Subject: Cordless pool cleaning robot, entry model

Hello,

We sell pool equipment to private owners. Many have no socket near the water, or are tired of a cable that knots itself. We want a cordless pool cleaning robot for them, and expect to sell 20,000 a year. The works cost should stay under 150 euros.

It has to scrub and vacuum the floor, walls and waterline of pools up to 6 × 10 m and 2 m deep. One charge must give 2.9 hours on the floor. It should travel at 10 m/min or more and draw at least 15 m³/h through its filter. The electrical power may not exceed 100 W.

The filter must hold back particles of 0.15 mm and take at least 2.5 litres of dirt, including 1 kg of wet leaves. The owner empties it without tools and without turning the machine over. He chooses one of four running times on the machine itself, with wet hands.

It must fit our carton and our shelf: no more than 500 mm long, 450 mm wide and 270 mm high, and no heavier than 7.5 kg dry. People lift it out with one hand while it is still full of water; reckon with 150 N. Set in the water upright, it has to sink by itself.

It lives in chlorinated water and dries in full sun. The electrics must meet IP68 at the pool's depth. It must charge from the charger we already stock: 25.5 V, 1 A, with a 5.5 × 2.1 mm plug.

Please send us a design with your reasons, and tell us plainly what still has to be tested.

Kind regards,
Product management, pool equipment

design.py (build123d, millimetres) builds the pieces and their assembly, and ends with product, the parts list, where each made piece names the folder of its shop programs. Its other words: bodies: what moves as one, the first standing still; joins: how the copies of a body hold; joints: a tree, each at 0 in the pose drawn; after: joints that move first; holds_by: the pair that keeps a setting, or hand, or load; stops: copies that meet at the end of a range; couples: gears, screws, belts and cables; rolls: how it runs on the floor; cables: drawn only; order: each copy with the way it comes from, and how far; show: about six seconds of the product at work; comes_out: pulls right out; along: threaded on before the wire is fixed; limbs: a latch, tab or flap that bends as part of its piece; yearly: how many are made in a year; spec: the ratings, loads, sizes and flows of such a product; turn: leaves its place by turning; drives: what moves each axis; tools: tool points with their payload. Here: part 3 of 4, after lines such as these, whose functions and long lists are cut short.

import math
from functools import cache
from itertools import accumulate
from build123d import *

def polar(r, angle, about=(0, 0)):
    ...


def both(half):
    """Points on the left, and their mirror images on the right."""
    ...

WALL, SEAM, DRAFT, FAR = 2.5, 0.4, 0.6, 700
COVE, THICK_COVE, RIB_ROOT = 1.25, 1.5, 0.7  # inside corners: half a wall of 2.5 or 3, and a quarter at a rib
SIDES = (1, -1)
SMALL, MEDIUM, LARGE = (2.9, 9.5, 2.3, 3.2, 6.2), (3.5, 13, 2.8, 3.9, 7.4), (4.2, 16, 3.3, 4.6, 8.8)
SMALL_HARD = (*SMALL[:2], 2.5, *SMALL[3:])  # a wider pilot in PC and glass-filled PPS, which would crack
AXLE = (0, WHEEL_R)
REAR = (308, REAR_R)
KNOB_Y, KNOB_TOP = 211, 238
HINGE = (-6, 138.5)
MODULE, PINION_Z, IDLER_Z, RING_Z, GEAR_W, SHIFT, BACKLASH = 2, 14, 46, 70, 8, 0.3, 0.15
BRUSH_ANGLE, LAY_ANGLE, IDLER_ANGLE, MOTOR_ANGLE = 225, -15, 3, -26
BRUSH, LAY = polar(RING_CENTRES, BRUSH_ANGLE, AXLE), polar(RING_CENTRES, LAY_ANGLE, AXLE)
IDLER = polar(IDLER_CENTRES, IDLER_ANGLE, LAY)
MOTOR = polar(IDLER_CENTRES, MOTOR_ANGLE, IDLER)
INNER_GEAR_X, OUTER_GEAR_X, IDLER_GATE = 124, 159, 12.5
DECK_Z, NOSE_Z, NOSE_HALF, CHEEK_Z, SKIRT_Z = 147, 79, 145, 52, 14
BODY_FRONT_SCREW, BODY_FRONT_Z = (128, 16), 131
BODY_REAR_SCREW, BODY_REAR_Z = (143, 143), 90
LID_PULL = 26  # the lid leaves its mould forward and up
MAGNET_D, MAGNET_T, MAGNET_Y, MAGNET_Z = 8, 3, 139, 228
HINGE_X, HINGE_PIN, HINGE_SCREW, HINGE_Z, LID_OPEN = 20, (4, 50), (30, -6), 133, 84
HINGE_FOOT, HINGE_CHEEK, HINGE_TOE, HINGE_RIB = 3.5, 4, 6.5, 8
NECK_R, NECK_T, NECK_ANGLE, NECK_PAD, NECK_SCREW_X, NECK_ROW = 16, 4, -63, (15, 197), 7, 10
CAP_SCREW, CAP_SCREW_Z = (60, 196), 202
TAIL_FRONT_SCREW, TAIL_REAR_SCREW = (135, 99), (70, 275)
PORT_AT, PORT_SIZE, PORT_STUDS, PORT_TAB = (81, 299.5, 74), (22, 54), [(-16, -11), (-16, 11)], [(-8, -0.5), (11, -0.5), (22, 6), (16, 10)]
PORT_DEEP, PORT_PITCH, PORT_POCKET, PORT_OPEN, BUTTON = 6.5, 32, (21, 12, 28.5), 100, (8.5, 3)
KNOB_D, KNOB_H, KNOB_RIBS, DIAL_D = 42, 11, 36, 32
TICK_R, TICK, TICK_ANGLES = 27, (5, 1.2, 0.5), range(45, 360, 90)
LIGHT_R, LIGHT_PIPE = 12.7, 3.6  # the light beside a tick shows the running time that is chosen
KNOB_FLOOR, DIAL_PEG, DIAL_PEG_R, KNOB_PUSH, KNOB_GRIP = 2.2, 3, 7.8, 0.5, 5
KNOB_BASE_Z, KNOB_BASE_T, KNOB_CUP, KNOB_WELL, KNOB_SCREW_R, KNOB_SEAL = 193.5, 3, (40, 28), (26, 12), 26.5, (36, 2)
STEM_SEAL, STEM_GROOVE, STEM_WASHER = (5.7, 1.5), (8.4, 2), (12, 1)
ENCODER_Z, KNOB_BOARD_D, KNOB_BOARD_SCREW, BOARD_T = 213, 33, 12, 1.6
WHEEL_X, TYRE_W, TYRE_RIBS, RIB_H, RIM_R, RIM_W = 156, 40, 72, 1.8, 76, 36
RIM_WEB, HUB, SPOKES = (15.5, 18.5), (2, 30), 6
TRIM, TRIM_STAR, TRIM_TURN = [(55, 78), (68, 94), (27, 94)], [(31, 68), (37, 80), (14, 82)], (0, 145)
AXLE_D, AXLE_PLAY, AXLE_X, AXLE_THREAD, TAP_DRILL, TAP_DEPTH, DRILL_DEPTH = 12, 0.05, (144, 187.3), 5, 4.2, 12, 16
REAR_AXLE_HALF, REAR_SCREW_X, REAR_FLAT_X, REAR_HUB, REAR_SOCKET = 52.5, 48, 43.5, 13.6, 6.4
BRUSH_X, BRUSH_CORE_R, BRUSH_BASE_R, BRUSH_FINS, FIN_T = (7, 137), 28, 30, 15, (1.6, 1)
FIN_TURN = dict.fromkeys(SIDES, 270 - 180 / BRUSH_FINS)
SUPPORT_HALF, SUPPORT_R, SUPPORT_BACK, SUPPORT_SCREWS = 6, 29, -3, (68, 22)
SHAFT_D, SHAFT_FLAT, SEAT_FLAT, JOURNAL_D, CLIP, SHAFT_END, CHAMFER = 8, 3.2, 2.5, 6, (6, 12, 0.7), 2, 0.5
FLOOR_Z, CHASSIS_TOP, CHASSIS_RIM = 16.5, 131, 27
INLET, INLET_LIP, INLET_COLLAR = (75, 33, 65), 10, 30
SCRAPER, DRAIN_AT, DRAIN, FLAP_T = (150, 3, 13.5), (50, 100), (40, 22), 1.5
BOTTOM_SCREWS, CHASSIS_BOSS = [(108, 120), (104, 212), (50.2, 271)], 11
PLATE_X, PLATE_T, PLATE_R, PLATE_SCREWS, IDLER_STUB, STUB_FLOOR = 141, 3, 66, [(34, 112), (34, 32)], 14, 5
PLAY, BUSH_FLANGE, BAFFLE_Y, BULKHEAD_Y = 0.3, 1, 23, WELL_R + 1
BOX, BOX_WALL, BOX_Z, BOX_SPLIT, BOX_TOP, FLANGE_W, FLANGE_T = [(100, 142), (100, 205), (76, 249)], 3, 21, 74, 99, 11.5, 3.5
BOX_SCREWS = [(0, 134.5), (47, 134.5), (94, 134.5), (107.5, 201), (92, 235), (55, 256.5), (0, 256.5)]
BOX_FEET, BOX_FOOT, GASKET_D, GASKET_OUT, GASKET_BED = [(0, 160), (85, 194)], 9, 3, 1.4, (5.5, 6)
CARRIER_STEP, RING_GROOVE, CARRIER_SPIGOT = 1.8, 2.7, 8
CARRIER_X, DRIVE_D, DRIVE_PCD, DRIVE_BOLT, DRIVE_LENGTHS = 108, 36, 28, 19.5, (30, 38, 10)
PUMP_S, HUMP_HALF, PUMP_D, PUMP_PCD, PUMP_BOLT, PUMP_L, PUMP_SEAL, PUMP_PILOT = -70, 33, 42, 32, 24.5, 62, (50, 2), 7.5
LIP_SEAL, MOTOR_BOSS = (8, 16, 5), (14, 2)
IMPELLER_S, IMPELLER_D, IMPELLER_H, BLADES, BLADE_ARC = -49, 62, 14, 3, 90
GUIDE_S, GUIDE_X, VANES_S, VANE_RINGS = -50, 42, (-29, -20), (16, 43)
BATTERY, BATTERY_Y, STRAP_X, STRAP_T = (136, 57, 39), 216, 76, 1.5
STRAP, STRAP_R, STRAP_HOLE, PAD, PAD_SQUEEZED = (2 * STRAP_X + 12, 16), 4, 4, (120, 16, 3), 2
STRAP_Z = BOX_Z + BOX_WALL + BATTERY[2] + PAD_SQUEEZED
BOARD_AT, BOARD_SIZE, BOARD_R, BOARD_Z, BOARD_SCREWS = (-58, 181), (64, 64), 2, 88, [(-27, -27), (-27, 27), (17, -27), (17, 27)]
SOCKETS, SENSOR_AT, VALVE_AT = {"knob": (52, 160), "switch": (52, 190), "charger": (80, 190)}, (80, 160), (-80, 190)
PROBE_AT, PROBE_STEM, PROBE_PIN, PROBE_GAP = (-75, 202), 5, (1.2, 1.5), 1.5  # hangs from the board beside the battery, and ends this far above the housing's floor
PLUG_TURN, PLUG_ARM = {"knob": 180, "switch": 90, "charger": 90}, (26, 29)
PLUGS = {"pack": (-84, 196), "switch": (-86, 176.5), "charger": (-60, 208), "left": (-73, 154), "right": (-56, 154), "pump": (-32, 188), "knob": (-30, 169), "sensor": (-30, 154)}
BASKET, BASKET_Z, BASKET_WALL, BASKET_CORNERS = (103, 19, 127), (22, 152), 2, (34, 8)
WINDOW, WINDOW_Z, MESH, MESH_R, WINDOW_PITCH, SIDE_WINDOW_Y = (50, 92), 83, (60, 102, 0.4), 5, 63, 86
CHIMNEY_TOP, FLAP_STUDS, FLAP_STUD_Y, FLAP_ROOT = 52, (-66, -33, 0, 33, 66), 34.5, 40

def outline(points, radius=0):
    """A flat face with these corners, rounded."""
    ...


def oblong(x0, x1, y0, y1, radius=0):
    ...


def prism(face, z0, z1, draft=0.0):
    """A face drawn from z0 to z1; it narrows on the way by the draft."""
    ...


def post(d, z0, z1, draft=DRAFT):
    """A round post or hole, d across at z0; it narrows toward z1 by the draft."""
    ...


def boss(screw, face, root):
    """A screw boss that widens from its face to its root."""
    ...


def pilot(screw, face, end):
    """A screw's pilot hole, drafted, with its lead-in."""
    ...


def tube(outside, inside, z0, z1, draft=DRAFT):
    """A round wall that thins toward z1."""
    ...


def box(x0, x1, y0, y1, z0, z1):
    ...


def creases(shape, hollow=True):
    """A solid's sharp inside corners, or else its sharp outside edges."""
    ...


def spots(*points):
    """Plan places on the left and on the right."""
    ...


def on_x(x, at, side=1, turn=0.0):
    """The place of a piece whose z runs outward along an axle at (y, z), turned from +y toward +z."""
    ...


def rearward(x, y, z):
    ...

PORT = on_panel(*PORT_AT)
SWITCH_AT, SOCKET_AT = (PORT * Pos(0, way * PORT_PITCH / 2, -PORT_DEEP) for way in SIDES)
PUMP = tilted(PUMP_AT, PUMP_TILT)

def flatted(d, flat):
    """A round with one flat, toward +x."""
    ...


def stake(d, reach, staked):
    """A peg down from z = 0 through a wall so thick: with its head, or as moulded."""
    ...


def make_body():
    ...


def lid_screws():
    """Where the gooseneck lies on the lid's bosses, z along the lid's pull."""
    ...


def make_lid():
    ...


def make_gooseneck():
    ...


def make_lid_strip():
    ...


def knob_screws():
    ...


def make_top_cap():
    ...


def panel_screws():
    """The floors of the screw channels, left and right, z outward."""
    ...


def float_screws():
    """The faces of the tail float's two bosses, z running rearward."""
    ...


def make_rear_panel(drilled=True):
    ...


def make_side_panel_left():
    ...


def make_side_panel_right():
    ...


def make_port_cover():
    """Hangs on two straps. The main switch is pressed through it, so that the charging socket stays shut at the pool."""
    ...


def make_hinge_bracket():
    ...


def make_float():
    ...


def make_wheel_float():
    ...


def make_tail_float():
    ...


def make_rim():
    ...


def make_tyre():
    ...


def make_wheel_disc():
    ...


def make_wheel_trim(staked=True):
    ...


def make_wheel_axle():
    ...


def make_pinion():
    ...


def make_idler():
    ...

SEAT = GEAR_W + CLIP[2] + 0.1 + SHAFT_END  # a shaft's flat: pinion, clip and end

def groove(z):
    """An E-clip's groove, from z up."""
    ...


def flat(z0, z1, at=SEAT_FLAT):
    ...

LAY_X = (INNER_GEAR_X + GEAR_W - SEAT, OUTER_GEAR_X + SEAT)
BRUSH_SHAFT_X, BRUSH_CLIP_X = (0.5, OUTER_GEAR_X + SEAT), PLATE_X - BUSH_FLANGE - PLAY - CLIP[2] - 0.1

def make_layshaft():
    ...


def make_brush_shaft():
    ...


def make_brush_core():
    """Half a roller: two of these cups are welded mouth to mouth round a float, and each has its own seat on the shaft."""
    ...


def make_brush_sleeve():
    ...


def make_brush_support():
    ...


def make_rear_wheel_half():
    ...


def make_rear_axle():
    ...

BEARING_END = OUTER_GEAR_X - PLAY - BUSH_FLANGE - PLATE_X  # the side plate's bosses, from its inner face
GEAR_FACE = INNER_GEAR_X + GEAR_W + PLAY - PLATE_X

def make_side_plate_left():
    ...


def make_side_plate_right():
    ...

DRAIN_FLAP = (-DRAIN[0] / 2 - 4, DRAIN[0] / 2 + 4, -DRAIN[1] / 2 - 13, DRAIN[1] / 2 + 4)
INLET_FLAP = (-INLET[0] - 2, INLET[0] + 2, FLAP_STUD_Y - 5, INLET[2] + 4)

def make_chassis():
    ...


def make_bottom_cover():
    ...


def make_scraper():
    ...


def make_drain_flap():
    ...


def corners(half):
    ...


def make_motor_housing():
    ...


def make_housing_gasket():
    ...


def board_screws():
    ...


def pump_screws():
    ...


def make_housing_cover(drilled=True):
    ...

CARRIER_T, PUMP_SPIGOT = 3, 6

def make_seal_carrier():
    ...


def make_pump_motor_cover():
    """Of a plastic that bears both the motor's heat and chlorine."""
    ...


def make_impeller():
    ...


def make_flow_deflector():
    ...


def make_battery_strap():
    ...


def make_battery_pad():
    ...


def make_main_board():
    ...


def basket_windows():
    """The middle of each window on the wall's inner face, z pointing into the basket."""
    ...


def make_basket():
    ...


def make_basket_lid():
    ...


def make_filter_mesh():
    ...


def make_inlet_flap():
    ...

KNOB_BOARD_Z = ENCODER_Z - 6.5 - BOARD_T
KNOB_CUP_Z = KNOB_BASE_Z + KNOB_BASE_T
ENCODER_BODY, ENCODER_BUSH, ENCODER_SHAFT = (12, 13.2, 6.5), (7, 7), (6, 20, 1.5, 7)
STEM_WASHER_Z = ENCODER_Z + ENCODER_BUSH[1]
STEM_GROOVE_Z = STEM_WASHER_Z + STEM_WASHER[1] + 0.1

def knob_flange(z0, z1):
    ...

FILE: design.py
def make_knob_housing():
    d, high = KNOB_CUP
    ceiling, groove_z, board = high - WALL, STEM_GROOVE_Z - KNOB_CUP_Z, KNOB_BOARD_Z + BOARD_T - KNOB_CUP_Z
    with BuildPart() as cup:
        add([knob_flange(0, WALL), post(d, WALL, high)])
        fillet(cup.edges().group_by(Axis.Z)[-1], COVE + WALL)
        add(post(d - 2 * WALL, 0, ceiling), mode=Mode.SUBTRACT)
        fillet(creases(cup.part), COVE)
        add([post(STEM_WASHER[0], high, high + 0.6, 0), post(STEM_WASHER[0] + 3.6, ceiling, groove_z - 2)])
        with spots((KNOB_BOARD_SCREW, 0)):
            add(boss(SMALL, board, ceiling))
            add(pilot(SMALL_HARD, board, ceiling), mode=Mode.SUBTRACT)
        with Locations(*(polar(LIGHT_R, angle) for angle in TICK_ANGLES)):
            add(post(LIGHT_PIPE, ceiling, board + 2.3))
        add([post(STEM_GROOVE[0], groove_z, groove_z + STEM_GROOVE[1], 0), post(STEM_GROOVE[0] + 0.5, groove_z, groove_z + 0.7, 20)], mode=Mode.SUBTRACT)
        add([post(STEM_WASHER[0] + 0.2, groove_z, groove_z - 2, 0), post(ENCODER_SHAFT[0] + 0.25, groove_z, high + 1, 0)], mode=Mode.SUBTRACT)
    return cup.part


def make_knob_base():
    """Its well takes the board's plug and the loop of the lead's cores."""
    d, deep = KNOB_WELL
    with BuildPart() as base:
        add([knob_flange(0, KNOB_BASE_T), post(d + 2 * WALL, 0, -deep, 1)])
        fillet(base.edges().group_by(Axis.Z)[0], COVE + WALL)
        add(post(d, KNOB_BASE_T, KNOB_BASE_T - deep, 1), mode=Mode.SUBTRACT)
        fillet(creases(base.part), COVE)
        add(tube(KNOB_SEAL[0] + 2 * KNOB_SEAL[1] + 1.2, KNOB_SEAL[0] - 0.2, KNOB_BASE_T, KNOB_BASE_T - 0.78 * KNOB_SEAL[1], 0), mode=Mode.SUBTRACT)
        add(post(8, -deep, KNOB_BASE_T - deep, 0), mode=Mode.SUBTRACT)
    return base.part


def make_knob():
    r, floor, seat = KNOB_D / 2 - 0.6, KNOB_H - 2.4, ENCODER_Z + 20 - KNOB_TOP + KNOB_H
    with BuildPart() as knob:
        add(post(2 * r, 0, KNOB_H))
        with PolarLocations(r, KNOB_RIBS):
            add(prism(oblong(-0.5, 0.6, -0.6, 0.6), 0, KNOB_H - 0.6, DRAFT))
        add([post(2 * r - 4.4, 0, floor - KNOB_FLOOR), post(DIAL_D + 2.6, floor, KNOB_H, -DRAFT)], mode=Mode.SUBTRACT)
        add(post(10, floor - KNOB_FLOOR, -1))
        add([prism(flatted(6.1, 1.55), -1, seat - KNOB_GRIP), prism(flatted(5.9, 1.46), -1, seat)], mode=Mode.SUBTRACT)  # for a 6 mm shaft with a 4.5 flat; tight at its end
        with PolarLocations(DIAL_PEG_R, 3):
            add(post(DIAL_PEG + 0.2, floor - KNOB_FLOOR, floor, 0), mode=Mode.SUBTRACT)
        add(tube(2 * LIGHT_R + 5, 2 * LIGHT_R - 4, floor - KNOB_FLOOR, floor, 0), mode=Mode.SUBTRACT)  # lets the lights through to the dial
        with PolarLocations(LIGHT_R, 6):
            add(box(-2.5, 3, -0.7, 0.7, floor - KNOB_FLOOR, floor))
    return knob.part


def make_knob_dial(staked=True):
    with BuildPart() as dial:
        add(post(DIAL_D, 0, 2.2))
        chamfer(dial.edges().group_by(Axis.Z)[-1], 0.6)
        with PolarLocations(DIAL_PEG_R, 3):
            add(stake(DIAL_PEG, KNOB_FLOOR, staked))
    return dial.part


ENCODER_PINS, ENCODER_LUG = [(-2.5, -7.5), (0, -7.5), (2.5, -7.5), (-2.5, 7), (2.5, 7)], 5.6


def make_knob_board():
    with BuildPart() as board:
        with BuildSketch():
            Circle(KNOB_BOARD_D / 2)
            with spots((KNOB_BOARD_SCREW, 0)):
                Circle(SMALL[3] / 2, mode=Mode.SUBTRACT)
            with Locations(*ENCODER_PINS):
                Circle(0.5, mode=Mode.SUBTRACT)
            with spots((ENCODER_LUG, 0)):
                SlotOverall(2.8, 1.5, rotation=90, mode=Mode.SUBTRACT)
        extrude(amount=BOARD_T)
    return board.part


# Bought parts


def pan_screw(d, length, head, high, tip):
    """A pan head screw with a cross recess; tip is its point's length and end diameter."""
    with BuildPart() as screw:
        add([post(d, 0, tip[0] - length, 0), post(head, 0, high, 0), Pos(0, 0, -length) * Solid.make_cone(tip[1] / 2, d / 2, tip[0])])
        fillet(screw.edges().group_by(Axis.Z)[-1], high / 2)
        with PolarLocations(0, 2, 0, 180):
            add(box(-head / 4, head / 4, -d / 10, d / 10, high / 2, high), mode=Mode.SUBTRACT)
    return screw.part


def tapping_screw(size):
    d, length = size[:2]
    return pan_screw(d, length, 1.9 * d, 0.83 * d, (0.8 * d, 0.2 * d))


def make_small_screw():
    return tapping_screw(SMALL)


def make_medium_screw():
    return tapping_screw(MEDIUM)


def make_large_screw():
    return tapping_screw(LARGE)


def make_motor_screw():
    return pan_screw(3, 8, 5.6, 2.4, (0.4, 2.3))


def make_impeller_screw():
    return pan_screw(4, 10, 8, 3.1, (0.5, 3.1))


def make_axle_screw():
    return pan_screw(AXLE_THREAD, 10, 9.5, 3.7, (0.6, 3.8))


WASHER, BUSHES, GEARMOTOR_SHAFT = (20, 1.2), {SHAFT_D: (7.5, 15), AXLE_D: (9, 20)}, INNER_GEAR_X + SEAT - CARRIER_X
PUMP_SHAFT, NUT_T = IMPELLER_S + IMPELLER_H - 2.5 - PUMP_S, 3


def washer(d):
    with BuildPart() as part:
        add(tube(WASHER[0], d + 0.3, 0, WASHER[1], 0))
    return part.part


def make_axle_washer():
    return washer(AXLE_THREAD)


def make_float_washer():
    return washer(4)


def make_clip():
    with BuildPart() as clip:  # DIN 6799
        with BuildSketch():
            Circle(CLIP[1] / 2)
            Circle(CLIP[0] / 2, mode=Mode.SUBTRACT)
            add(outline([(0, -2.6), (2, -2.6), (7, -3), (7, 3), (2, 2.6), (0, 2.6)]), mode=Mode.SUBTRACT)
        extrude(amount=CLIP[2])
    return clip.part


def bush(d):
    length, flange = BUSHES[d]
    with BuildPart() as part:
        add([post(d + 2, 0, BUSH_FLANGE - length, 0), post(flange, 0, BUSH_FLANGE, 0)])
        chamfer(part.edges().group_by(Axis.Z)[0], 0.4)
        add(post(d + 0.06, -length, BUSH_FLANGE, 0), mode=Mode.SUBTRACT)
    return part.part


def make_shaft_bush():
    return bush(SHAFT_D)


def make_wheel_bush():
    return bush(AXLE_D)


def make_lip_seal():
    bore, outside, w = LIP_SEAL[0] / 2, LIP_SEAL[1] / 2, LIP_SEAL[2]
    with BuildPart() as seal:
        with BuildSketch(Plane.XZ):
            Polygon((bore + 1, 0), (outside - 0.3, 0), (outside, 0.5), (outside, w), (outside - 1.1, w), (outside - 1.1, 1.4), (bore + 1.8, 1.4), (bore + 1.8, w - 0.3), (bore + 1, w - 0.3), (bore - 0.1, 3.6), (bore + 1, 1.4), align=None)
        revolve(axis=Axis.Z)
    return seal.part


def o_ring(bore, cord):
    with BuildPart() as ring:
        Torus((bore + cord) / 2, cord / 2)
    return ring.part


def make_carrier_ring():
    return o_ring(DRIVE_D + 3.5, 2)


def make_pump_ring():
    return o_ring(*PUMP_SEAL)


def make_knob_ring():
    return o_ring(*KNOB_SEAL)


def make_stem_ring():
    return o_ring(*STEM_SEAL)


def make_stem_washer():
    with BuildPart() as shim:  # DIN 988: lies on the encoder's bush, and is the lower wall of the O-ring's groove
        add(tube(STEM_WASHER[0], ENCODER_SHAFT[0] + 0.15, 0, STEM_WASHER[1], 0))
    return shim.part


def make_magnet():
    with BuildPart() as magnet:
        add(post(MAGNET_D, 0, MAGNET_T, 0))
        chamfer(magnet.edges().filter_by(GeomType.CIRCLE), 0.2)
    return magnet.part


def make_hinge_pin():
    with BuildPart() as pin:
        add(post(HINGE_PIN[0], 0, HINGE_PIN[1], 0))
        chamfer(pin.edges().filter_by(GeomType.CIRCLE), 0.4)
    return pin.part


def motor_case(d, lengths, pcd):
    """A round motor behind its face on z = 0, in sections, with a centring boss and four holes M3."""
    ends = [0, *accumulate(lengths)]
    with BuildPart() as case:
        add([post(d - k * k, -a, -b, 0) for k, (a, b) in enumerate(zip(ends, ends[1:]))] + [post(MOTOR_BOSS[0], 0, MOTOR_BOSS[1], 0)])
        chamfer(case.edges().filter_by(GeomType.CIRCLE).group_by(SortBy.RADIUS)[-1], 0.4)
        add(post(SHAFT_D + 0.1, -12, MOTOR_BOSS[1], 0), mode=Mode.SUBTRACT)
        with PolarLocations(pcd / 2, 4):
            add(post(3, 0, -7, 0), mode=Mode.SUBTRACT)
    return case.part


def make_drive_motor():
    end = -sum(DRIVE_LENGTHS)
    with BuildPart() as motor:
        add([motor_case(DRIVE_D, DRIVE_LENGTHS, DRIVE_PCD), box(-10.5, -5.5, -7, 7, end - 4, end)])  # with its six-way plug
    return motor.part


def make_drive_motor_shaft():
    with BuildPart() as shaft:
        add(post(SHAFT_D, -12, GEARMOTOR_SHAFT, 0))
        chamfer(shaft.edges().group_by(Axis.Z)[-1], 0.5)
        add([flat(GEARMOTOR_SHAFT - SEAT, GEARMOTOR_SHAFT), groove(GEARMOTOR_SHAFT - SEAT + GEAR_W)], mode=Mode.SUBTRACT)
    return shaft.part


def make_pump_motor():
    return motor_case(PUMP_D, (6, PUMP_L - 6), PUMP_PCD)


def make_pump_motor_shaft():
    with BuildPart() as shaft:
        add(post(SHAFT_D, -12, PUMP_SHAFT, 0))
        chamfer(shaft.edges().group_by(Axis.Z)[-1], 0.5)
        add([flat(IMPELLER_S - PUMP_S, PUMP_SHAFT, SHAFT_FLAT), post(4, PUMP_SHAFT, PUMP_SHAFT - 10, 0)], mode=Mode.SUBTRACT)
    return shaft.part


def make_battery():
    with BuildPart() as pack:
        Box(*BATTERY, align=(Align.CENTER, Align.CENTER, Align.MIN))
        fillet(pack.edges().filter_by(Axis.X), 5)
    return pack.part


def hexagon(across_flats, z0, z1):
    return prism(outline([polar(across_flats / math.sqrt(3), 60 * k + 30) for k in range(6)]), z0, z1)


COUPLING = (5, 13)


def make_panel_socket():
    with BuildPart() as socket:  # M12 x 1.5 through the wall; M12 x 1 for the plug, IEC 61076-2
        add([post(12, -8, 0, 0), hexagon(17, 0, 4), post(14.5, 4, COUPLING[1], 0)])
        add(post(12, *COUPLING, 0), mode=Mode.SUBTRACT)
    return socket.part


def make_lead_plug():
    reach, z = PLUG_ARM
    with BuildPart() as plug:  # angled, toward +x
        add([post(12, COUPLING[0], COUPLING[1] + 0.5, 0), post(15, COUPLING[1] + 0.5, z - 7, 0), post(13, z - 7, z + 6.5, 0)])
        fillet(plug.edges().group_by(Axis.Z)[-1], 1)
        add(on_x(0, (0, z)) * post(10.5, 0, reach, 3))
    return plug.part


def make_water_sensor():
    with BuildPart() as sensor:  # M12 x 1.5, with a prism for its tip
        add([post(12, -10, 0, 0), hexagon(17, 0, 4), post(10, 4, 8, 0), post(10, 8, 12, 45)])
    return sensor.part


def make_relief_valve():
    with BuildPart() as valve:  # M12 x 1.5 through the wall
        add([post(12, -8, 0, 0), hexagon(17, 0, 4), post(14, 4, 8, 0)])
    return valve.part


def make_leak_probe():
    end = BOX_FLOOR + PROBE_GAP - BOARD_FACE
    with BuildPart() as probe:  # two pins in a stem, from the board's face down
        add(post(PROBE_STEM, 0, end + 5, 0))
        with spots((PROBE_PIN[1], 0)):
            add(post(PROBE_PIN[0], BOARD_T + 0.9, end, 0))
    return probe.part


def make_main_switch():
    with BuildPart() as switch:  # for a 12 mm panel hole
        add([post(12, -12, 0, 0), post(10.5, -16, -12, 0), post(14, 0, 1.5, 0), post(BUTTON[0], 1.5, BUTTON[1], 0)])
    return switch.part


def make_charge_socket():
    with BuildPart() as socket:  # for a 5.5 x 2.1 plug
        add([post(8, -9, 0, 0), post(6.5, -13, -9, 0), post(10.5, 0, 2, 0)])
        add(tube(5.7, 2, 2, -7, 0), mode=Mode.SUBTRACT)
    return socket.part


def nut(d, across_flats):
    with BuildPart() as part:
        add(hexagon(across_flats, 0, NUT_T))
        add(post(d, 0, NUT_T, 0), mode=Mode.SUBTRACT)
    return part.part


def make_locknut():
    return nut(12, 15)


def make_switch_nut():
    return nut(12, 14)


def make_socket_nut():
    return nut(8, 10)


def make_cable_seal():
    with BuildPart() as seal:
        add([post(8.8, 0, KNOB_BASE_T, 0), post(11, 0, -2, 0), post(10, KNOB_BASE_T, KNOB_BASE_T + 1.2, 35)])
        add(post(3.6, -2, KNOB_BASE_T + 2, 0), mode=Mode.SUBTRACT)
    return seal.part


def make_encoder():
    w, deep, high = ENCODER_BODY
    with BuildPart() as encoder:  # EC11
        add([box(-w / 2, w / 2, -deep / 2, deep / 2, -high, 0), post(ENCODER_BUSH[0], 0, ENCODER_BUSH[1], 0)])
        with spots((ENCODER_LUG, 0)):
            add(box(-0.3, 0.3, -1.05, 1.05, -high - 3, -high))
        for x, y in ENCODER_PINS:
            add([box(x - 0.4, x + 0.4, y - 0.2, y + 0.2, -high - 3.5, 1.7 - high), box(x - 0.4, x + 0.4, *sorted((0, y)), 1.3 - high, 1.7 - high)])
        add(post(5.1, -3, ENCODER_BUSH[1], 0), mode=Mode.SUBTRACT)
    return encoder.part


def make_encoder_shaft():
    d, length, flat_at, flat_length = ENCODER_SHAFT
    with BuildPart() as shaft:
        add([post(5, -2.4, ENCODER_BUSH[1] + 0.55, 0), post(d, ENCODER_BUSH[1] + 0.55, length, 0)])
        chamfer(shaft.edges().group_by(Axis.Z)[-1], 0.5)
        add(box(flat_at, d, -d, d, length - flat_length, length), mode=Mode.SUBTRACT)
    return shaft.part


# Places
X, Y, Z = Vector(1, 0, 0), Vector(0, 1, 0), Vector(0, 0, 1)
FLIP = Rot(180, 0, 0)


def inside_mesh(ring_turn, toward):
    """The turn of a pinion that meshes with the ring gear."""
    return toward + (ring_turn - toward) * RING_Z / PINION_Z


def outside_mesh(turn, teeth, toward, next_teeth):
    """The turn of the next wheel, which lies toward this angle."""
    return toward + 180 + 180 / next_teeth - (turn - toward) * teeth / next_teeth


WHEEL_TURN = dict(zip(SIDES, TRIM_TURN))
BRUSH_TURN = {side: inside_mesh(turn, BRUSH_ANGLE) for side, turn in WHEEL_TURN.items()}
LAY_TURN = {side: inside_mesh(turn, LAY_ANGLE) for side, turn in WHEEL_TURN.items()}
IDLER_TURN = {side: outside_mesh(turn, PINION_Z, IDLER_ANGLE, IDLER_Z) for side, turn in LAY_TURN.items()}
MOTOR_TURN = {side: outside_mesh(turn, IDLER_Z, MOTOR_ANGLE, PINION_Z) for side, turn in IDLER_TURN.items()}


def sides(x, at, turns=None):
    """A place on the left and one on the right, z outward."""
    return [on_x(x, at, side, turns[side] if turns else 0) for side in SIDES]


def up(points, z):
    return [Pos(x, y, z) for x, y in points]


def down(points, z):
    return [Pos(x, y, z) * FLIP for x, y in points]


def each(places, inner):
    return [place * within for place in places for within in inner]


WHEELS, CARRIERS, PUMP_FACE = sides(WHEEL_X, AXLE, WHEEL_TURN), sides(CARRIER_X, MOTOR), PUMP.offset(PUMP_S).location
BRUSH_MIDDLE, BOX_FLOOR, BOARD_FACE = sum(BRUSH_X) / 2, BOX_Z + BOX_WALL, BOARD_Z - BOARD_T
PINIONS = [*sides(INNER_GEAR_X, MOTOR, MOTOR_TURN), *sides(INNER_GEAR_X, LAY, LAY_TURN), *sides(OUTER_GEAR_X, LAY, LAY_TURN), *sides(OUTER_GEAR_X, BRUSH, BRUSH_TURN)]
CLIPS = [place * Pos(0, 0, GEAR_W + 0.05 if k // 2 != 1 else -CLIP[2] - 0.05) for k, place in enumerate(PINIONS)] + sides(BRUSH_CLIP_X + 0.05, BRUSH, BRUSH_TURN)
SHAFT_BUSHES = [*each(sides(PLATE_X + GEAR_FACE + BUSH_FLANGE, LAY) + sides(PLATE_X, BRUSH), [FLIP]), *sides(PLATE_X + BEARING_END, LAY), *sides(PLATE_X + BEARING_END, BRUSH)]
ROLLERS, FLOAT_WASHERS = sides(BRUSH_MIDDLE, BRUSH, BRUSH_TURN), each(float_screws(), [FLIP])
LEAD_PLUGS = {name: Pos(*at, BOX_TOP) * Rot(0, 0, PLUG_TURN[name]) for name, at in SOCKETS.items()}
KNOB_AT, INLET_FLAP_AT, DRAIN_FLAPS = Pos(0, KNOB_Y), Pos(0, 0, CHIMNEY_TOP), up(both([DRAIN_AT]), FLOOR_Z - FLAP_T)

SCREWS = {
    "Screw 2.9": {
        "carriers": each(CARRIERS, up(corners(DRIVE_BOLT), CARRIER_T)),
        "pump": each(pump_screws(), [Pos(0, 0, CARRIER_T)]),
        "deflector": each([PUMP.location], up(both([(GUIDE_X, 0)]), GUIDE_S + WALL)),
        "board": down(board_screws(), BOARD_FACE),
        "knob board": down(both([(KNOB_BOARD_SCREW, KNOB_Y)]), KNOB_BOARD_Z),
    },
    "Screw 3.5": {
        "hinge": down(both([HINGE_SCREW]), HINGE_Z - HINGE_FOOT),
        "float": each(FLOAT_WASHERS, [Pos(0, 0, WASHER[1])]),
        "lid": [place * Pos(0, 0, -NECK_T) * FLIP for place in lid_screws()],
        "cover": up(both(BOX_SCREWS), BOX_SPLIT + FLANGE_T),
        "strap": up(both([(STRAP_X, BATTERY_Y)]), STRAP_Z + STRAP_T),
        "support": [rearward(0, SUPPORT_BACK - WALL, z) * FLIP for z in SUPPORT_SCREWS],
        "idlers": sides(INNER_GEAR_X - PLAY + STUB_FLOOR, IDLER),
        "bottom": down(both(BOTTOM_SCREWS), SKIRT_Z),
        "panels": each(panel_screws(), down([(0, 0)], -WALL)),
        "knob": each([KNOB_AT], down(knob_screws(), KNOB_BASE_Z)),
        "cap": down(both([CAP_SCREW]), CAP_SCREW_Z - WALL),
        "tail": up(both([TAIL_FRONT_SCREW]), CHASSIS_TOP + WALL) + down(both([TAIL_REAR_SCREW]), SKIRT_Z),
        "nose": down(both([BODY_FRONT_SCREW]), CHASSIS_TOP - WALL),
        "rear axle": down(both([(REAR_SCREW_X, REAR[0])]), REAR[1]),
    },
    "Screw 4.2": {
        "housing": down(both(BOX_FEET), FLOOR_Z),
        "plates": [place for at in PLATE_SCREWS for place in sides(PLATE_X + PLATE_T, at)],
        "flanks": down(both([BODY_REAR_SCREW]), BODY_REAR_Z - WALL),
    },
    "Motor screw": {
        "left motor": each(CARRIERS[:1], up([polar(DRIVE_PCD / 2, 90 * k) for k in range(4)], CARRIER_T)),
        "right motor": each(CARRIERS[1:], up([polar(DRIVE_PCD / 2, 90 * k) for k in range(4)], CARRIER_T)),
        "pump motor": each([PUMP_FACE], up([polar(PUMP_PCD / 2, 90 * k) for k in range(4)], CARRIER_T)),
    },
    "Axle screw": {
        "left axle": [sides(PLATE_X - WASHER[1], AXLE)[0] * FLIP],
        "right axle": [sides(PLATE_X - WASHER[1], AXLE)[1] * FLIP],
        "wheels": sides(AXLE_X[1] + WASHER[1], AXLE),
    },
}


def screw_places(name):
    return [place for places in SCREWS[name].values() for place in places]


def names(piece, *numbers):
    return [f"{piece}-{n}" for n in numbers]


def way_of(place, axis=Z):
    return (place * Pos(axis)).position - place.position


def put(copies, way=None, travel=30):
    step = {"put": [copies] if isinstance(copies, str) else copies}
    return step | {"from": [round(v, 4) for v in way], "travel": travel} if way else step


def screws_of(use):
    """The copies that serve one use, with their places."""
    listed = {name: [(key, place) for key, places in uses.items() for place in places] for name, uses in SCREWS.items()}
    return {f"{name}-{n}": place for name, rows in listed.items() for n, (key, place) in enumerate(rows, 1) if key == use}


def screw_in(use):
    """The steps that drive the screws of one use, one step for each direction."""
    steps = {}
    for copy, place in screws_of(use).items():
        steps.setdefault(tuple(round(v, 4) for v in way_of(place)), []).append(copy)
    return [put(copies, way, 20) for way, copies in steps.items()]


def clip_on(n):
    return put(f"Clip-{n}", -way_of(CLIPS[n - 1], X), 12)


def sealed_motor(group, motor, carrier, ring, first_seal, out):
    return [put(carrier), *(put(f"Lip seal-{first_seal + k}", out) for k in (0, 1)), put(ring, -out), put(motor, -out, 50), *screw_in(group)]


def drive_groups(n, side):
    """One side's motor, its gear plate with the brush, and its wheel."""
    word, out = SIDE_WORDS[side], X * side
    motor = sealed_motor(f"{word} motor", [f"Drive motor-{n}", f"Drive motor shaft-{n}"], f"Seal carrier-{n}", f"Carrier ring-{n}", 2 * n - 1, out)
    plate = [
        put(f"Side plate {word}-1"), put(names("Shaft bush", n, n + 2), -out), put(names("Shaft bush", n + 4, n + 6), out),
        put(f"Wheel axle-{n}", out), put(f"Axle washer-{n + 2}", -out), *screw_in(f"{word} axle"),
        put(f"Layshaft-{n}", out, 60), put(f"Pinion-{n + 2}", -out), clip_on(n + 2), put(f"Pinion-{n + 4}", out), clip_on(n + 4), put(f"Idler-{n}", -out),
        put(f"Brush shaft-{n}", -out, 50), clip_on(n + 8), put(f"Pinion-{n + 6}", out), clip_on(n + 6),
        put(f"@{word} roller", -out, 140),
    ]
    roller = [put(f"Brush core-{n}"), put(f"Float-{n}", -out, 50), put(f"Brush core-{n + 2}", -out, 50), put(f"Brush sleeve-{n}", -out, 140)]
    wheel = [put(f"Rim-{n}"), put(f"Wheel bush-{n}", -out), put(f"Wheel bush-{n + 2}", out), put(f"Tyre-{n}", out, 45)]
    return [
        {"group": f"{word} motor", "steps": [*motor, put(f"Pinion-{n}", out), clip_on(n)]},
        {"group": f"{word} roller", "steps": roller},
        {"group": f"{word} plate", "steps": plate},
        {"group": f"{word} wheel", "steps": wheel},
        {"group": f"{word} disc", "steps": [put(f"Wheel disc-{n}"), put(f"Wheel trim-{n}", out)]},
    ]


def drive_bodies(n, word):
    return {
        f"{word} wheel": [f"Rim-{n}", f"Tyre-{n}", f"Wheel disc-{n}", f"Wheel trim-{n}", *names("Wheel bush", n, n + 2)],
        f"{word} brush": [f"Brush shaft-{n}", *names("Brush core", n, n + 2), f"Float-{n}", f"Brush sleeve-{n}", f"Pinion-{n + 6}", *names("Clip", n + 6, n + 8)],
        f"{word} layshaft": [f"Layshaft-{n}", *names("Pinion", n + 2, n + 4), *names("Clip", n + 2, n + 4)],
        f"{word} idler": [f"Idler-{n}"],
        f"{word} motor": [f"Drive motor shaft-{n}", f"Pinion-{n}", f"Clip-{n}"],
    }


def drive_joins(n, word):
    pressed = [
        *([bush, f"Side plate {word}-1"] for bush in names("Shaft bush", n, n + 2, n + 4, n + 6)), *([bush, f"Rim-{n}"] for bush in names("Wheel bush", n, n + 2)),
        *([seal, f"Seal carrier-{n}"] for seal in names("Lip seal", 2 * n - 1, 2 * n)),
        [f"Tyre-{n}", f"Rim-{n}"], *([f"Brush sleeve-{n}", core] for core in names("Brush core", n, n + 2)),
    ]
    shafts = ["Drive motor shaft", "Layshaft", "Layshaft", "Brush shaft", "Brush shaft"]
    snapped = [[f"Wheel disc-{n}", f"Rim-{n}"], [f"Drain flap-{n}", "Chassis-1"], *([f"Clip-{n + 2 * k}", f"{shaft}-{n}"] for k, shaft in enumerate(shafts))]
    return [[*two, "press"] for two in pressed] + [[*two, "snap"] for two in snapped] + [[f"Wheel trim-{n}", f"Wheel disc-{n}", "stake"], [*names("Brush core", n, n + 2), "weld"]]


def drive_couples(n, word):
    meshes = [
        ("brush", "wheel", RING_Z / PINION_Z, f"Pinion-{n + 6}", f"Rim-{n}"), ("layshaft", "wheel", RING_Z / PINION_Z, f"Pinion-{n + 4}", f"Rim-{n}"),
        ("idler", "layshaft", -PINION_Z / IDLER_Z, f"Idler-{n}", f"Pinion-{n + 2}"), ("motor", "idler", -IDLER_Z / PINION_Z, f"Pinion-{n}", f"Idler-{n}"),
    ]
    return [{"follows": f"{word} {follows}", "drive": f"{word} {drive}", "ratio": ratio, "between": two} for follows, drive, ratio, *two in meshes]


def hinge(name, at, axis=X, **more):
    return {"name": name, "type": "hinge", "on": "frame", "moves": name, "at": list(at), "axis": list(axis), **more}


def lead(d, *points):
    return {"d": d, "finish": "black rubber", "through": [["frame", list(at), list(way)] for at, way in points]}


def plug(name):
    return (*PLUGS[name], BOARD_FACE - 8), -Z


def socket_back(name):
    return (*SOCKETS[name], BOX_TOP - 8), Z


def plug_tail(name):
    return (LEAD_PLUGS[name] * Pos(PLUG_ARM[0], 0, PLUG_ARM[1])).position, way_of(LEAD_PLUGS[name], X)


def flap(name, copy, place, edges, root, angles):
    """A rubber flap that bends about its root, behind its studs."""
    return {"name": name, "of": copy, "box": [[edges[0] - 1, root, -1], [edges[1] + 1, edges[3] + 1, FLAP_T + 1]], "at": list((place * Pos(0, root, FLAP_T / 2)).position), "axis": [1, 0, 0], "range": angles}


def made(folder, material, finish, **more):
    return {"folder": folder, "material": material, "finish": finish, **more}


def thread(male, d, pitch, z0, z1, at=(0, 0)):
    return {"male": male, "d": d, "pitch": pitch, "from": [*at, z0], "to": [*at, z1]}


def bought(name, material, finish, grams, *threads):
    return {"bought": name, "material": material, "finish": finish, "grams": grams} | ({"threads": list(threads)} if threads else {})


def motor_holes(pcd):
    return [thread(False, 3, 0.5, 0, -7, polar(pcd / 2, 90 * k)) for k in range(4)]


SIDE_WORDS = {1: "left", -1: "right"}
NUMBERED = list(enumerate(SIDE_WORDS.values(), 1))
LIGHT, BLACK, DARK, STAINLESS = "#dcdcdc plastic", "#0b0b0c plastic", "#2c2c2e plastic", "stainless steel"
GEARMOTOR = "planetary gear motor 36 mm, 24 V, 8 W, 130 rpm, 0.5 N m, Hall encoder, stainless shaft"
PUMP_MOTOR = "brushless motor 42 mm, 24 V, 70 W, 3400 rpm, 0.19 N m, two ball bearings, stainless shaft"
ENCODER = "rotary encoder 11 mm, 20 detents, 20 pulses, stainless shaft 20 with a flat of 7, push switch"
JET, LID_WAY, LOW = PUMP.z_dir, Vector(0, *polar(1, 180 - LID_PULL)), BOX_FLOOR + BATTERY[2] + 4
MOTOR_PLUG = (CARRIER_X - sum(DRIVE_LENGTHS) - 4, MOTOR[0] - 8, MOTOR[1])

if __name__ == "__main__":
    body, lid, lid_strip, top_cap, rear_panel = make_body(), make_lid(), make_lid_strip(), make_top_cap(), make_rear_panel()
    side_panel_left, side_panel_right, port_cover = make_side_panel_left(), make_side_panel_right(), make_port_cover()
    gooseneck, hinge_bracket, hinge_pin, magnet = make_gooseneck(), make_hinge_bracket(), make_hinge_pin(), make_magnet()
    foam_float, wheel_float, tail_float, float_washer = make_float(), make_wheel_float(), make_tail_float(), make_float_washer()
    chassis, bottom_cover, scraper, drain_flap = make_chassis(), make_bottom_cover(), make_scraper(), make_drain_flap()
    side_plate_left, side_plate_right, shaft_bush, wheel_bush = make_side_plate_left(), make_side_plate_right(), make_shaft_bush(), make_wheel_bush()
    rim, tyre, wheel_disc, wheel_trim, wheel_axle = make_rim(), make_tyre(), make_wheel_disc(), make_wheel_trim(), make_wheel_axle()
    pinion, idler, layshaft, clip, axle_washer = make_pinion(), make_idler(), make_layshaft(), make_clip(), make_axle_washer()
    brush_shaft, brush_core, brush_sleeve, brush_support = make_brush_shaft(), make_brush_core(), make_brush_sleeve(), make_brush_support()
    rear_wheel_half, rear_axle = make_rear_wheel_half(), make_rear_axle()
    motor_housing, housing_gasket, housing_cover, main_board = make_motor_housing(), make_housing_gasket(), make_housing_cover(), make_main_board()
    drive_motor, drive_motor_shaft, seal_carrier, carrier_ring, lip_seal = make_drive_motor(), make_drive_motor_shaft(), make_seal_carrier(), make_carrier_ring(), make_lip_seal()
    pump_motor, pump_motor_shaft, pump_motor_cover, pump_ring = make_pump_motor(), make_pump_motor_shaft(), make_pump_motor_cover(), make_pump_ring()
    impeller, impeller_screw, flow_deflector = make_impeller(), make_impeller_screw(), make_flow_deflector()
    battery, battery_pad, battery_strap = make_battery(), make_battery_pad(), make_battery_strap()
    panel_socket, lead_plug, locknut, water_sensor = make_panel_socket(), make_lead_plug(), make_locknut(), make_water_sensor()
    relief_valve, leak_probe = make_relief_valve(), make_leak_probe()
    main_switch, switch_nut, charge_socket, socket_nut = make_main_switch(), make_switch_nut(), make_charge_socket(), make_socket_nut()
    basket, basket_lid, filter_mesh, inlet_flap = make_basket(), make_basket_lid(), make_filter_mesh(), make_inlet_flap()
    knob, knob_dial, knob_housing, knob_base, knob_board = make_knob(), make_knob_dial(), make_knob_housing(), make_knob_base(), make_knob_board()
    encoder, encoder_shaft, knob_ring, cable_seal = make_encoder(), make_encoder_shaft(), make_knob_ring(), make_cable_seal()
    stem_ring, stem_washer = make_stem_ring(), make_stem_washer()
    small_screw, medium_screw, large_screw, motor_screw, axle_screw = make_small_screw(), make_medium_screw(), make_large_screw(), make_motor_screw(), make_axle_screw()

    assembly = Compound(children=[
        Location() * chassis,  # Chassis-1
        Location() * bottom_cover,  # Bottom cover-1
        Location() * body,  # Body-1
        Location() * lid,  # Lid-1
        Location() * lid_strip,  # Lid strip-1
        Location() * top_cap,  # Top cap-1
        Location() * rear_panel,  # Rear panel-1
        Location() * side_panel_left,  # Side panel left-1
        Location() * side_panel_right,  # Side panel right-1
        Location() * port_cover,  # Port cover-1
        Location() * hinge_bracket,  # Hinge bracket-1
        Location() * gooseneck,  # Gooseneck-1

        on_x(-HINGE_PIN[1] / 2, HINGE) * hinge_pin,  # Hinge pin-1
        *[Pos(0, MAGNET_Y, z) * magnet for z in (MAGNET_Z, MAGNET_Z - MAGNET_T)],  # Magnet
        *[place * foam_float for place in ROLLERS],  # Float
        on_x(0, REAR) * wheel_float,  # Wheel float-1
        Location() * tail_float,  # Tail float-1
        *[place * float_washer for place in FLOAT_WASHERS],  # Float washer
        rearward(0, INLET[2] + WALL - 0.25, FLOOR_Z - SCRAPER[2] / 2) * scraper,  # Scraper-1
        *[place * drain_flap for place in DRAIN_FLAPS],  # Drain flap
        Plane.YZ.offset(PLATE_X).location * side_plate_left,  # Side plate left-1
        Plane.YZ.offset(-PLATE_X).location * side_plate_right,  # Side plate right-1
        *[place * shaft_bush for place in SHAFT_BUSHES],  # Shaft bush
        *[place * wheel_axle for place in sides(AXLE_X[0], AXLE)],  # Wheel axle
        *[place * axle_washer for place in sides(AXLE_X[1], AXLE) + sides(PLATE_X - WASHER[1], AXLE)],  # Axle washer
        *[place * rim for place in WHEELS],  # Rim
        *[place * wheel_bush for place in each(WHEELS, down([(0, 0)], HUB[0])) + each(WHEELS, up([(0, 0)], HUB[1]))],  # Wheel bush
        *[place * tyre for place in WHEELS],  # Tyre
        *[place * wheel_disc for place in WHEELS],  # Wheel disc
        *[place * wheel_trim for place in WHEELS],  # Wheel trim
        *[place * pinion for place in PINIONS],  # Pinion
        *[place * clip for place in CLIPS],  # Clip
        *[place * idler for place in sides(INNER_GEAR_X, IDLER, IDLER_TURN)],  # Idler
        *[place * layshaft for place in sides(LAY_X[0], LAY, LAY_TURN)],  # Layshaft
        *[place * brush_shaft for place in sides(BRUSH_SHAFT_X[0], BRUSH, BRUSH_TURN)],  # Brush shaft
        *[place * brush_core for place in ROLLERS + each(ROLLERS, [FLIP])],  # Brush core
        *[place * brush_sleeve for place in sides(BRUSH_MIDDLE, BRUSH, FIN_TURN)],  # Brush sleeve
        Location() * brush_support,  # Brush support-1
        *[place * rear_wheel_half for place in sides(0, REAR, {1: 0, -1: 180})],  # Rear wheel half
        on_x(0, REAR, turn=-90) * rear_axle,  # Rear axle-1
        Location() * motor_housing,  # Motor housing-1
        Pos(0, 0, BOX_SPLIT - 0.4 * GASKET_D) * housing_gasket,  # Housing gasket-1
        Location() * housing_cover,  # Housing cover-1
        Pos(*BOARD_AT, BOARD_Z) * FLIP * main_board,  # Main board-1
        Pos(0, BATTERY_Y, BOX_FLOOR) * battery,  # Battery-1
        Pos(0, BATTERY_Y, STRAP_Z - PAD[2]) * battery_pad,  # Battery pad-1
        Pos(0, BATTERY_Y, STRAP_Z) * battery_strap,  # Battery strap-1
        *[place * drive_motor for place in CARRIERS],  # Drive motor
        *[place * drive_motor_shaft for place in sides(CARRIER_X, MOTOR, MOTOR_TURN)],  # Drive motor shaft
        *[place * seal_carrier for place in CARRIERS],  # Seal carrier
        *[place * carrier_ring for place in each(CARRIERS, [Pos(0, 0, -CARRIER_STEP - RING_GROOVE / 2)])],  # Carrier ring
        *[place * lip_seal for place in each([*CARRIERS, PUMP_FACE], [Pos(0, 0, CARRIER_T + k * LIP_SEAL[2]) for k in (0, 1)])],  # Lip seal
        PUMP_FACE * pump_motor,  # Pump motor-1
        PUMP_FACE * pump_motor_shaft,  # Pump motor shaft-1
        PUMP_FACE * pump_motor_cover,  # Pump motor cover-1
        PUMP_FACE * Pos(0, 0, 0.39 * PUMP_SEAL[1]) * pump_ring,  # Pump ring-1
        PUMP.offset(IMPELLER_S).location * impeller,  # Impeller-1
        PUMP.offset(IMPELLER_S + IMPELLER_H).location * impeller_screw,  # Impeller screw-1
        PUMP.location * flow_deflector,  # Flow deflector-1
        *[place * panel_socket for place in up(SOCKETS.values(), BOX_TOP)],  # Panel socket
        *[place * lead_plug for place in LEAD_PLUGS.values()],  # Lead plug
        Pos(*SENSOR_AT, BOX_TOP) * water_sensor,  # Water sensor-1
        Pos(*VALVE_AT, BOX_TOP) * relief_valve,  # Relief valve-1
        Pos(*PROBE_AT, BOARD_FACE) * leak_probe,  # Leak probe-1
        *[place * locknut for place in down([*SOCKETS.values(), SENSOR_AT, VALVE_AT], BOX_TOP - BOX_WALL)],  # Locknut
        SWITCH_AT * main_switch,  # Main switch-1
        SWITCH_AT * Pos(0, 0, -WALL - NUT_T) * switch_nut,  # Switch nut-1
        SOCKET_AT * charge_socket,  # Charge socket-1
        SOCKET_AT * Pos(0, 0, -WALL - NUT_T) * socket_nut,  # Socket nut-1
        Location() * basket,  # Basket-1
        Location() * basket_lid,  # Basket lid-1
        *[place * filter_mesh for place in each(basket_windows(), [Pos(0, 0, -MESH[2])])],  # Filter mesh
        INLET_FLAP_AT * inlet_flap,  # Inlet flap-1
        Pos(0, KNOB_Y, KNOB_BASE_Z) * knob_base,  # Knob base-1
        Pos(0, KNOB_Y, KNOB_BASE_Z - KNOB_WELL[1]) * cable_seal,  # Cable seal-1
        Pos(0, KNOB_Y, KNOB_CUP_Z - 0.39 * KNOB_SEAL[1]) * knob_ring,  # Knob ring-1
        Pos(0, KNOB_Y, KNOB_CUP_Z) * knob_housing,  # Knob housing-1
        Pos(0, KNOB_Y, KNOB_BOARD_Z) * knob_board,  # Knob board-1
        Pos(0, KNOB_Y, ENCODER_Z) * encoder,  # Encoder-1
        Pos(0, KNOB_Y, ENCODER_Z) * encoder_shaft,  # Encoder shaft-1
        Pos(0, KNOB_Y, STEM_GROOVE_Z + STEM_GROOVE[1] / 2) * stem_ring,  # Stem ring-1
        Pos(0, KNOB_Y, STEM_WASHER_Z) * stem_washer,  # Stem washer-1
        Pos(0, KNOB_Y, KNOB_TOP - KNOB_H) * knob,  # Knob-1
        Pos(0, KNOB_Y, KNOB_TOP - 2.4) * knob_dial,  # Knob dial-1
        *[place * small_screw for place in screw_places("Screw 2.9")],  # Screw 2.9
        *[place * medium_screw for place in screw_places("Screw 3.5")],  # Screw 3.5
        *[place * large_screw for place in screw_places("Screw 4.2")],  # Screw 4.2
        *[place * motor_screw for place in screw_places("Motor screw")],  # Motor screw
        *[place * axle_screw for place in screw_places("Axle screw")],  # Axle screw
    ])

MESHES = names("Filter mesh", *range(1, len(basket_windows()) + 1))

product = {
    "name": "Cordless pool cleaning robot",
    "yearly": 20000,
    "pieces": {
        "Chassis": made("chassis", "ABS", DARK),
        "Bottom cover": made("bottom_cover", "ABS", LIGHT),
        "Body": made("body", "ASA", LIGHT),
        "Lid": made("lid", "ASA", BLACK),
        "Lid strip": made("lid_strip", "ASA", "#ff9d00 plastic"),
        "Top cap": made("top_cap", "ASA", BLACK),
        "Rear panel": made("rear_panel", "ASA", LIGHT),
        "Side panel left": made("side_panel_left", "ASA", BLACK),
        "Side panel right": made("side_panel_right", "ASA", BLACK),
        "Port cover": made("port_cover", "silicone", "black rubber"),
        "Hinge bracket": made("hinge_bracket", "acetal (POM)", DARK),
        "Gooseneck": made("gooseneck", "acetal (POM)", DARK),
        "Float": made("float", "foam", "grey foam"),  # closed-cell, as the other two
        "Wheel float": made("wheel_float", "foam", "grey foam"),
        "Tail float": made("tail_float", "foam", "grey foam"),
        "Scraper": made("scraper", "rubber EPDM", "black rubber"),
        "Drain flap": made("drain_flap", "silicone", "grey rubber"),
        "Side plate left": made("side_plate_left", "ABS", DARK),
        "Side plate right": made("side_plate_right", "ABS", DARK),
        "Wheel axle": made("wheel_axle", "stainless steel 316", STAINLESS, threads=[thread(False, AXLE_THREAD, 0.8, z, z + way * TAP_DEPTH) for z, way in ((0, 1), (AXLE_X[1] - AXLE_X[0], -1))]),
        "Rim": made("rim", "acetal (POM)", DARK),
        "Tyre": made("tyre", "TPU", DARK),
        "Wheel disc": made("wheel_disc", "ASA", LIGHT),
        "Wheel trim": made("wheel_trim", "ASA", DARK, set=True),
        "Pinion": made("pinion", "acetal (POM)", "white plastic"),
        "Idler": made("idler", "acetal (POM)", "white plastic"),
        "Layshaft": made("layshaft", "stainless steel 316", STAINLESS),
        "Brush shaft": made("brush_shaft", "stainless steel 316", STAINLESS),
        "Brush core": made("brush_core", "ABS", DARK),
        "Brush sleeve": made("brush_sleeve", "TPE", "#1c1c1d plastic"),
        "Brush support": made("brush_support", "acetal (POM)", LIGHT),
        "Rear wheel half": made("rear_wheel_half", "acetal (POM)", DARK),
        "Rear axle": made("rear_axle", "stainless steel 316", STAINLESS),
        "Motor housing": made("motor_housing", "PC-ABS V0", "grey plastic"),
        "Housing gasket": made("housing_gasket", "silicone", "red rubber"),
        "Housing cover": made("housing_cover", "PC-ABS V0", "grey plastic"),
        "Main board": made("main_board", "FR4", "green"),
        "Battery pad": made("battery_pad", "foam", "black foam"),
        "Battery strap": made("battery_strap", "stainless steel 304", STAINLESS),
        "Seal carrier": made("seal_carrier", "PC-ABS", "grey plastic"),
        "Pump motor cover": made("pump_motor_cover", "PPS-GF40", BLACK),
        "Impeller": made("impeller", "acetal (POM)", DARK),
        "Flow deflector": made("flow_deflector", "ABS", LIGHT),
        "Basket": made("basket", "PP", "grey plastic"),
        "Basket lid": made("basket_lid", "PP", "grey plastic"),
        "Filter mesh": made("filter_mesh", "fabric", "white fabric"),
        "Inlet flap": made("inlet_flap", "silicone", "grey rubber"),
        "Knob base": made("knob_base", "PC-ABS", DARK),
        "Knob housing": made("knob_housing", "PC", "clear"),
        "Knob board": made("knob_board", "FR4", "green"),
        "Knob": made("knob", "acetal (POM)", BLACK),
        "Knob dial": made("knob_dial", "PC", BLACK, set=True),  # smoked: the lights shine through it
        "Drive motor": bought(GEARMOTOR, "steel", "zinc steel", 290, *motor_holes(DRIVE_PCD)),
        "Drive motor shaft": bought(GEARMOTOR, "stainless steel 316", STAINLESS, 15),
        "Pump motor": bought(PUMP_MOTOR, "steel", "black paint", 430, *motor_holes(PUMP_PCD)),
        "Pump motor shaft": bought(PUMP_MOTOR, "stainless steel 316", STAINLESS, 16, thread(False, 4, 0.7, PUMP_SHAFT, PUMP_SHAFT - 10)),
        "Battery": bought("lithium-ion pack 6S2P 18650, 21.6 V 5 Ah, with protection board (no charging below 0 or above 45 degrees), 10 A fuse and thermistor", "lithium-ion cells", "blue plastic", 640),
        "Encoder": bought(ENCODER, "zinc steel", "zinc steel", 4.5),
        "Encoder shaft": bought(ENCODER, "stainless steel 316", STAINLESS, 4),
        "Main switch": bought("sealed latching push switch M12, IP68, 36 V 6 A, with sealing ring and potted lead", "stainless steel 316", STAINLESS, 9, thread(True, 12, 0.75, 0, -12)),
        "Switch nut": bought("panel nut M12 x 0.75", "stainless steel 316", STAINLESS, 1.4, thread(False, 12, 0.75, 0, NUT_T)),
        "Charge socket": bought("sealed DC panel socket 5.5 x 2.1, M8, IP68, 30 V 3 A, with sealing ring and potted lead", "stainless steel 316", STAINLESS, 4, thread(True, 8, 0.75, 0, -9)),
        "Socket nut": bought("panel nut M8 x 0.75", "stainless steel 316", STAINLESS, 0.9, thread(False, 8, 0.75, 0, NUT_T)),
        "Water sensor": bought("optical water sensor M12, 5 V, IP68, with sealing ring", "PC", "clear", 6, thread(True, 12, 1.5, 0, -10)),
        "Relief valve": bought("one-way relief valve M12 x 1.5, opens outward at 0.3 bar, IP68, with O-ring", "PP", BLACK, 4, thread(True, 12, 1.5, 0, -8)),
        "Leak probe": bought("leak probe for soldering, two stainless pins 1.2 mm in a plastic stem", "PC", BLACK, 2.5),
        # The three sockets and their plugs are alike outside, and differ in poles and coding
        "Panel socket": bought("sealed panel connector M12, socket, 30 V, IP68, with O-ring and potted wires", "stainless steel 316", STAINLESS, 13, thread(True, 12, 1.5, 0, -8), thread(False, 12, 1, *COUPLING[::-1])),
        "Lead plug": bought("angled cable connector M12, plug, 30 V, IP68, brass in a moulded sheath", "brass", "black plastic", 11, thread(True, 12, 1, COUPLING[1] + 0.5, COUPLING[0])),
        "Locknut": bought("locknut M12 x 1.5", "brass", "nickel", 2, thread(False, 12, 1.5, 0, NUT_T)),
        "Cable seal": bought("sealing grommet for an 8 mm hole, cable 3.5 mm, IP68", "rubber EPDM", "black rubber", 0.4),
        "Lip seal": bought("rotary shaft seal 8 x 16 x 5, type A, FKM, stainless spring", "rubber FKM", "brown rubber", 1.6),  # silicone grease between the lips of each pair
        "Carrier ring": {"bought": f"ORING {DRIVE_D + 3.5}x2", "material": "rubber EPDM"},
        "Pump ring": {"bought": "ORING {}x{}".format(*PUMP_SEAL), "material": "rubber EPDM"},
        "Knob ring": {"bought": "ORING {}x{}".format(*KNOB_SEAL), "material": "rubber EPDM"},
        "Stem ring": {"bought": "ORING {}x{}".format(*STEM_SEAL), "material": "rubber EPDM"},  # in silicone grease, so that the knob springs back
        "Stem washer": bought("shim ring 6 x 12 x 1, stainless A4", "stainless steel 316", STAINLESS, 0.65),
        "Shaft bush": bought("flanged plain bush 8 x 10 x 7.5, flange 15, plastic", "filled pa6 with solid lubricant", "dark grey plastic", 0.45),
        "Wheel bush": bought("flanged plain bush 12 x 14 x 9, flange 20, plastic", "filled pa6 with solid lubricant", "dark grey plastic", 0.8),
        "Axle washer": bought("large or penny washer M5, 20 x 1.2, stainless A4", "stainless steel 316", STAINLESS, 2.75),
        "Float washer": bought("large or penny washer M4, 20 x 1.2, stainless A4", "stainless steel 316", STAINLESS, 2.85),
        "Motor screw": bought("self-sealing pan head screw M3x8 with O-ring and locking patch, stainless A4", "stainless steel 316", STAINLESS, 0.8, thread(True, 3, 0.5, 0, -8)),
        "Axle screw": bought("pan head screw M5x10 with locking patch, stainless A4", "stainless steel 316", STAINLESS, 3.2, thread(True, AXLE_THREAD, 0.8, 0, -10)),
        "Impeller screw": bought("pan head screw M4x10 with locking patch, stainless A4", "stainless steel 316", STAINLESS, 2, thread(True, 4, 0.7, 0, -10)),
        "Magnet": {"bought": f"MAGNET {MAGNET_D}x{MAGNET_T}", "finish": "black paint"},  # epoxy-coated
        **{name: {"bought": size, "material": "stainless steel 316", "finish": STAINLESS} for name, size in {
            "Screw 2.9": "TAPPING 2.9x9.5", "Screw 3.5": "TAPPING 3.5x13", "Screw 4.2": "TAPPING 4.2x16", "Clip": "DIN6799 6", "Hinge pin": "ISO2338 4x50"}.items()},
    },
    "bodies": {
        "frame": ["Chassis-1"],
        **drive_bodies(1, "left"), **drive_bodies(2, "right"),
        "impeller": ["Pump motor shaft-1", "Impeller-1", "Impeller screw-1"],
        "rear wheel": [*names("Rear wheel half", 1, 2), "Wheel float-1"],
        "lid": ["Lid-1", "Lid strip-1", "Magnet-1", "Gooseneck-1", *screws_of("lid")],
        "knob": ["Encoder shaft-1", "Knob-1", "Knob dial-1"],
        "port cover": ["Port cover-1"],
        "basket": ["Basket-1", "Basket lid-1", "Inlet flap-1", *MESHES],
    },
    "joins": [
        *drive_joins(1, "left"), *drive_joins(2, "right"),
        *([*two, "press"] for two in [
            ["Lip seal-5", "Pump motor cover-1"], ["Lip seal-6", "Pump motor cover-1"], ["Scraper-1", "Chassis-1"], ["Knob-1", "Encoder shaft-1"], ["Stem ring-1", "Knob housing-1"]]),
        ["Hinge pin-1", "Hinge bracket-1", "press"],  # and shut in between the body's two bosses
        ["Lid strip-1", "Lid-1", "weld"], [*names("Rear wheel half", 1, 2), "weld"],  # ultrasonic, at their pegs
        ["Knob dial-1", "Knob-1", "stake"], ["Inlet flap-1", "Basket-1", "snap"], ["Port cover-1", "Side panel left-1", "snap"], ["Cable seal-1", "Knob base-1", "press"],
        ["Magnet-1", "Lid-1", "glue"], ["Magnet-2", "Top cap-1", "glue"], ["Battery pad-1", "Battery strap-1", "glue"],
        ["Basket lid-1", "Basket-1", "snap"], ["Encoder-1", "Knob board-1", "solder"], ["Leak probe-1", "Main board-1", "solder"],
        *(["Basket-1", mesh, "overmould"] for mesh in MESHES),
    ],
    "joints": [
        *(hinge(f"{word} {name}", (side * x, *at)) for side, word in SIDE_WORDS.items() for name, x, at in [
            ("wheel", WHEEL_X + TYRE_W / 2, AXLE), ("brush", PLATE_X, BRUSH), ("layshaft", PLATE_X, LAY), ("idler", INNER_GEAR_X, IDLER), ("motor", CARRIER_X, MOTOR)]),
        hinge("impeller", PUMP_FACE.position, JET),
        hinge("rear wheel", (0, *REAR)),
        hinge("lid", (0, *HINGE), range=[0, LID_OPEN], holds_by="hand"),  # the two magnets keep it shut, and open it leans past its hinge
        hinge("knob", (0, KNOB_Y, ENCODER_Z), Z) | {"type": "turn-slide", "range": {"slide": [-KNOB_PUSH, 0], "turn": [-180, 180]}},
        hinge("port cover", (PORT * Pos(-PORT_SIZE[0] / 2 - 1, 0, 0.6)).position, -Z, range=[0, PORT_OPEN], flexes="Port cover-1", holds_by=["Port cover-1", "Side panel left-1"]),
        {"name": "basket", "type": "slide", "on": "frame", "moves": "basket", "at": [0, SIDE_WINDOW_Y, BASKET_Z[0]], "axis": [0, 0, 1], "range": [0, 220], "comes_out": True, "holds_by": "hand", "after": {"lid": LID_OPEN}},
    ],
    "stops": [
        {"joint": "lid", "at": 0, "between": ["Lid-1", "Top cap-1"]},
        {"joint": "lid", "at": LID_OPEN, "between": ["Lid strip-1", "Body-1"]},
        {"joint": "basket", "at": 0, "between": ["Basket-1", "Chassis-1"]},
    ],
    "limbs": [
        flap("inlet flap", "Inlet flap-1", INLET_FLAP_AT, INLET_FLAP, FLAP_ROOT, [0, 70]),
        *(flap(f"{word} drain flap", f"Drain flap-{n}", DRAIN_FLAPS[n - 1], DRAIN_FLAP, -DRAIN[1] / 2 - 3, [-25, 0]) for n, word in NUMBERED),
    ],
    "couples": [*drive_couples(1, "left"), *drive_couples(2, "right")],
    "drives": [  # speeds at the pack's 21.6 V
        *({"joint": f"{word} wheel", "by": [f"Drive motor-{n}", f"Drive motor shaft-{n}"], "rated": 2.1, "peak": 5, "speed": 138} for n, word in NUMBERED),
        {"joint": "impeller", "by": ["Pump motor-1", "Pump motor shaft-1"], "rated": 0.19, "peak": 0.21, "speed": 18000},
    ],
    "tools": [{"on": "Basket-1", "at": [0, SIDE_WINDOW_Y, WINDOW_Z], "payload_kg": 1}],
    "rolls": {"along": [0, -1, 0], "wheels": [["left wheel", "Tyre-1"], ["right wheel", "Tyre-2"], ["rear wheel", "Rear wheel half-1", "Rear wheel half-2"]]},
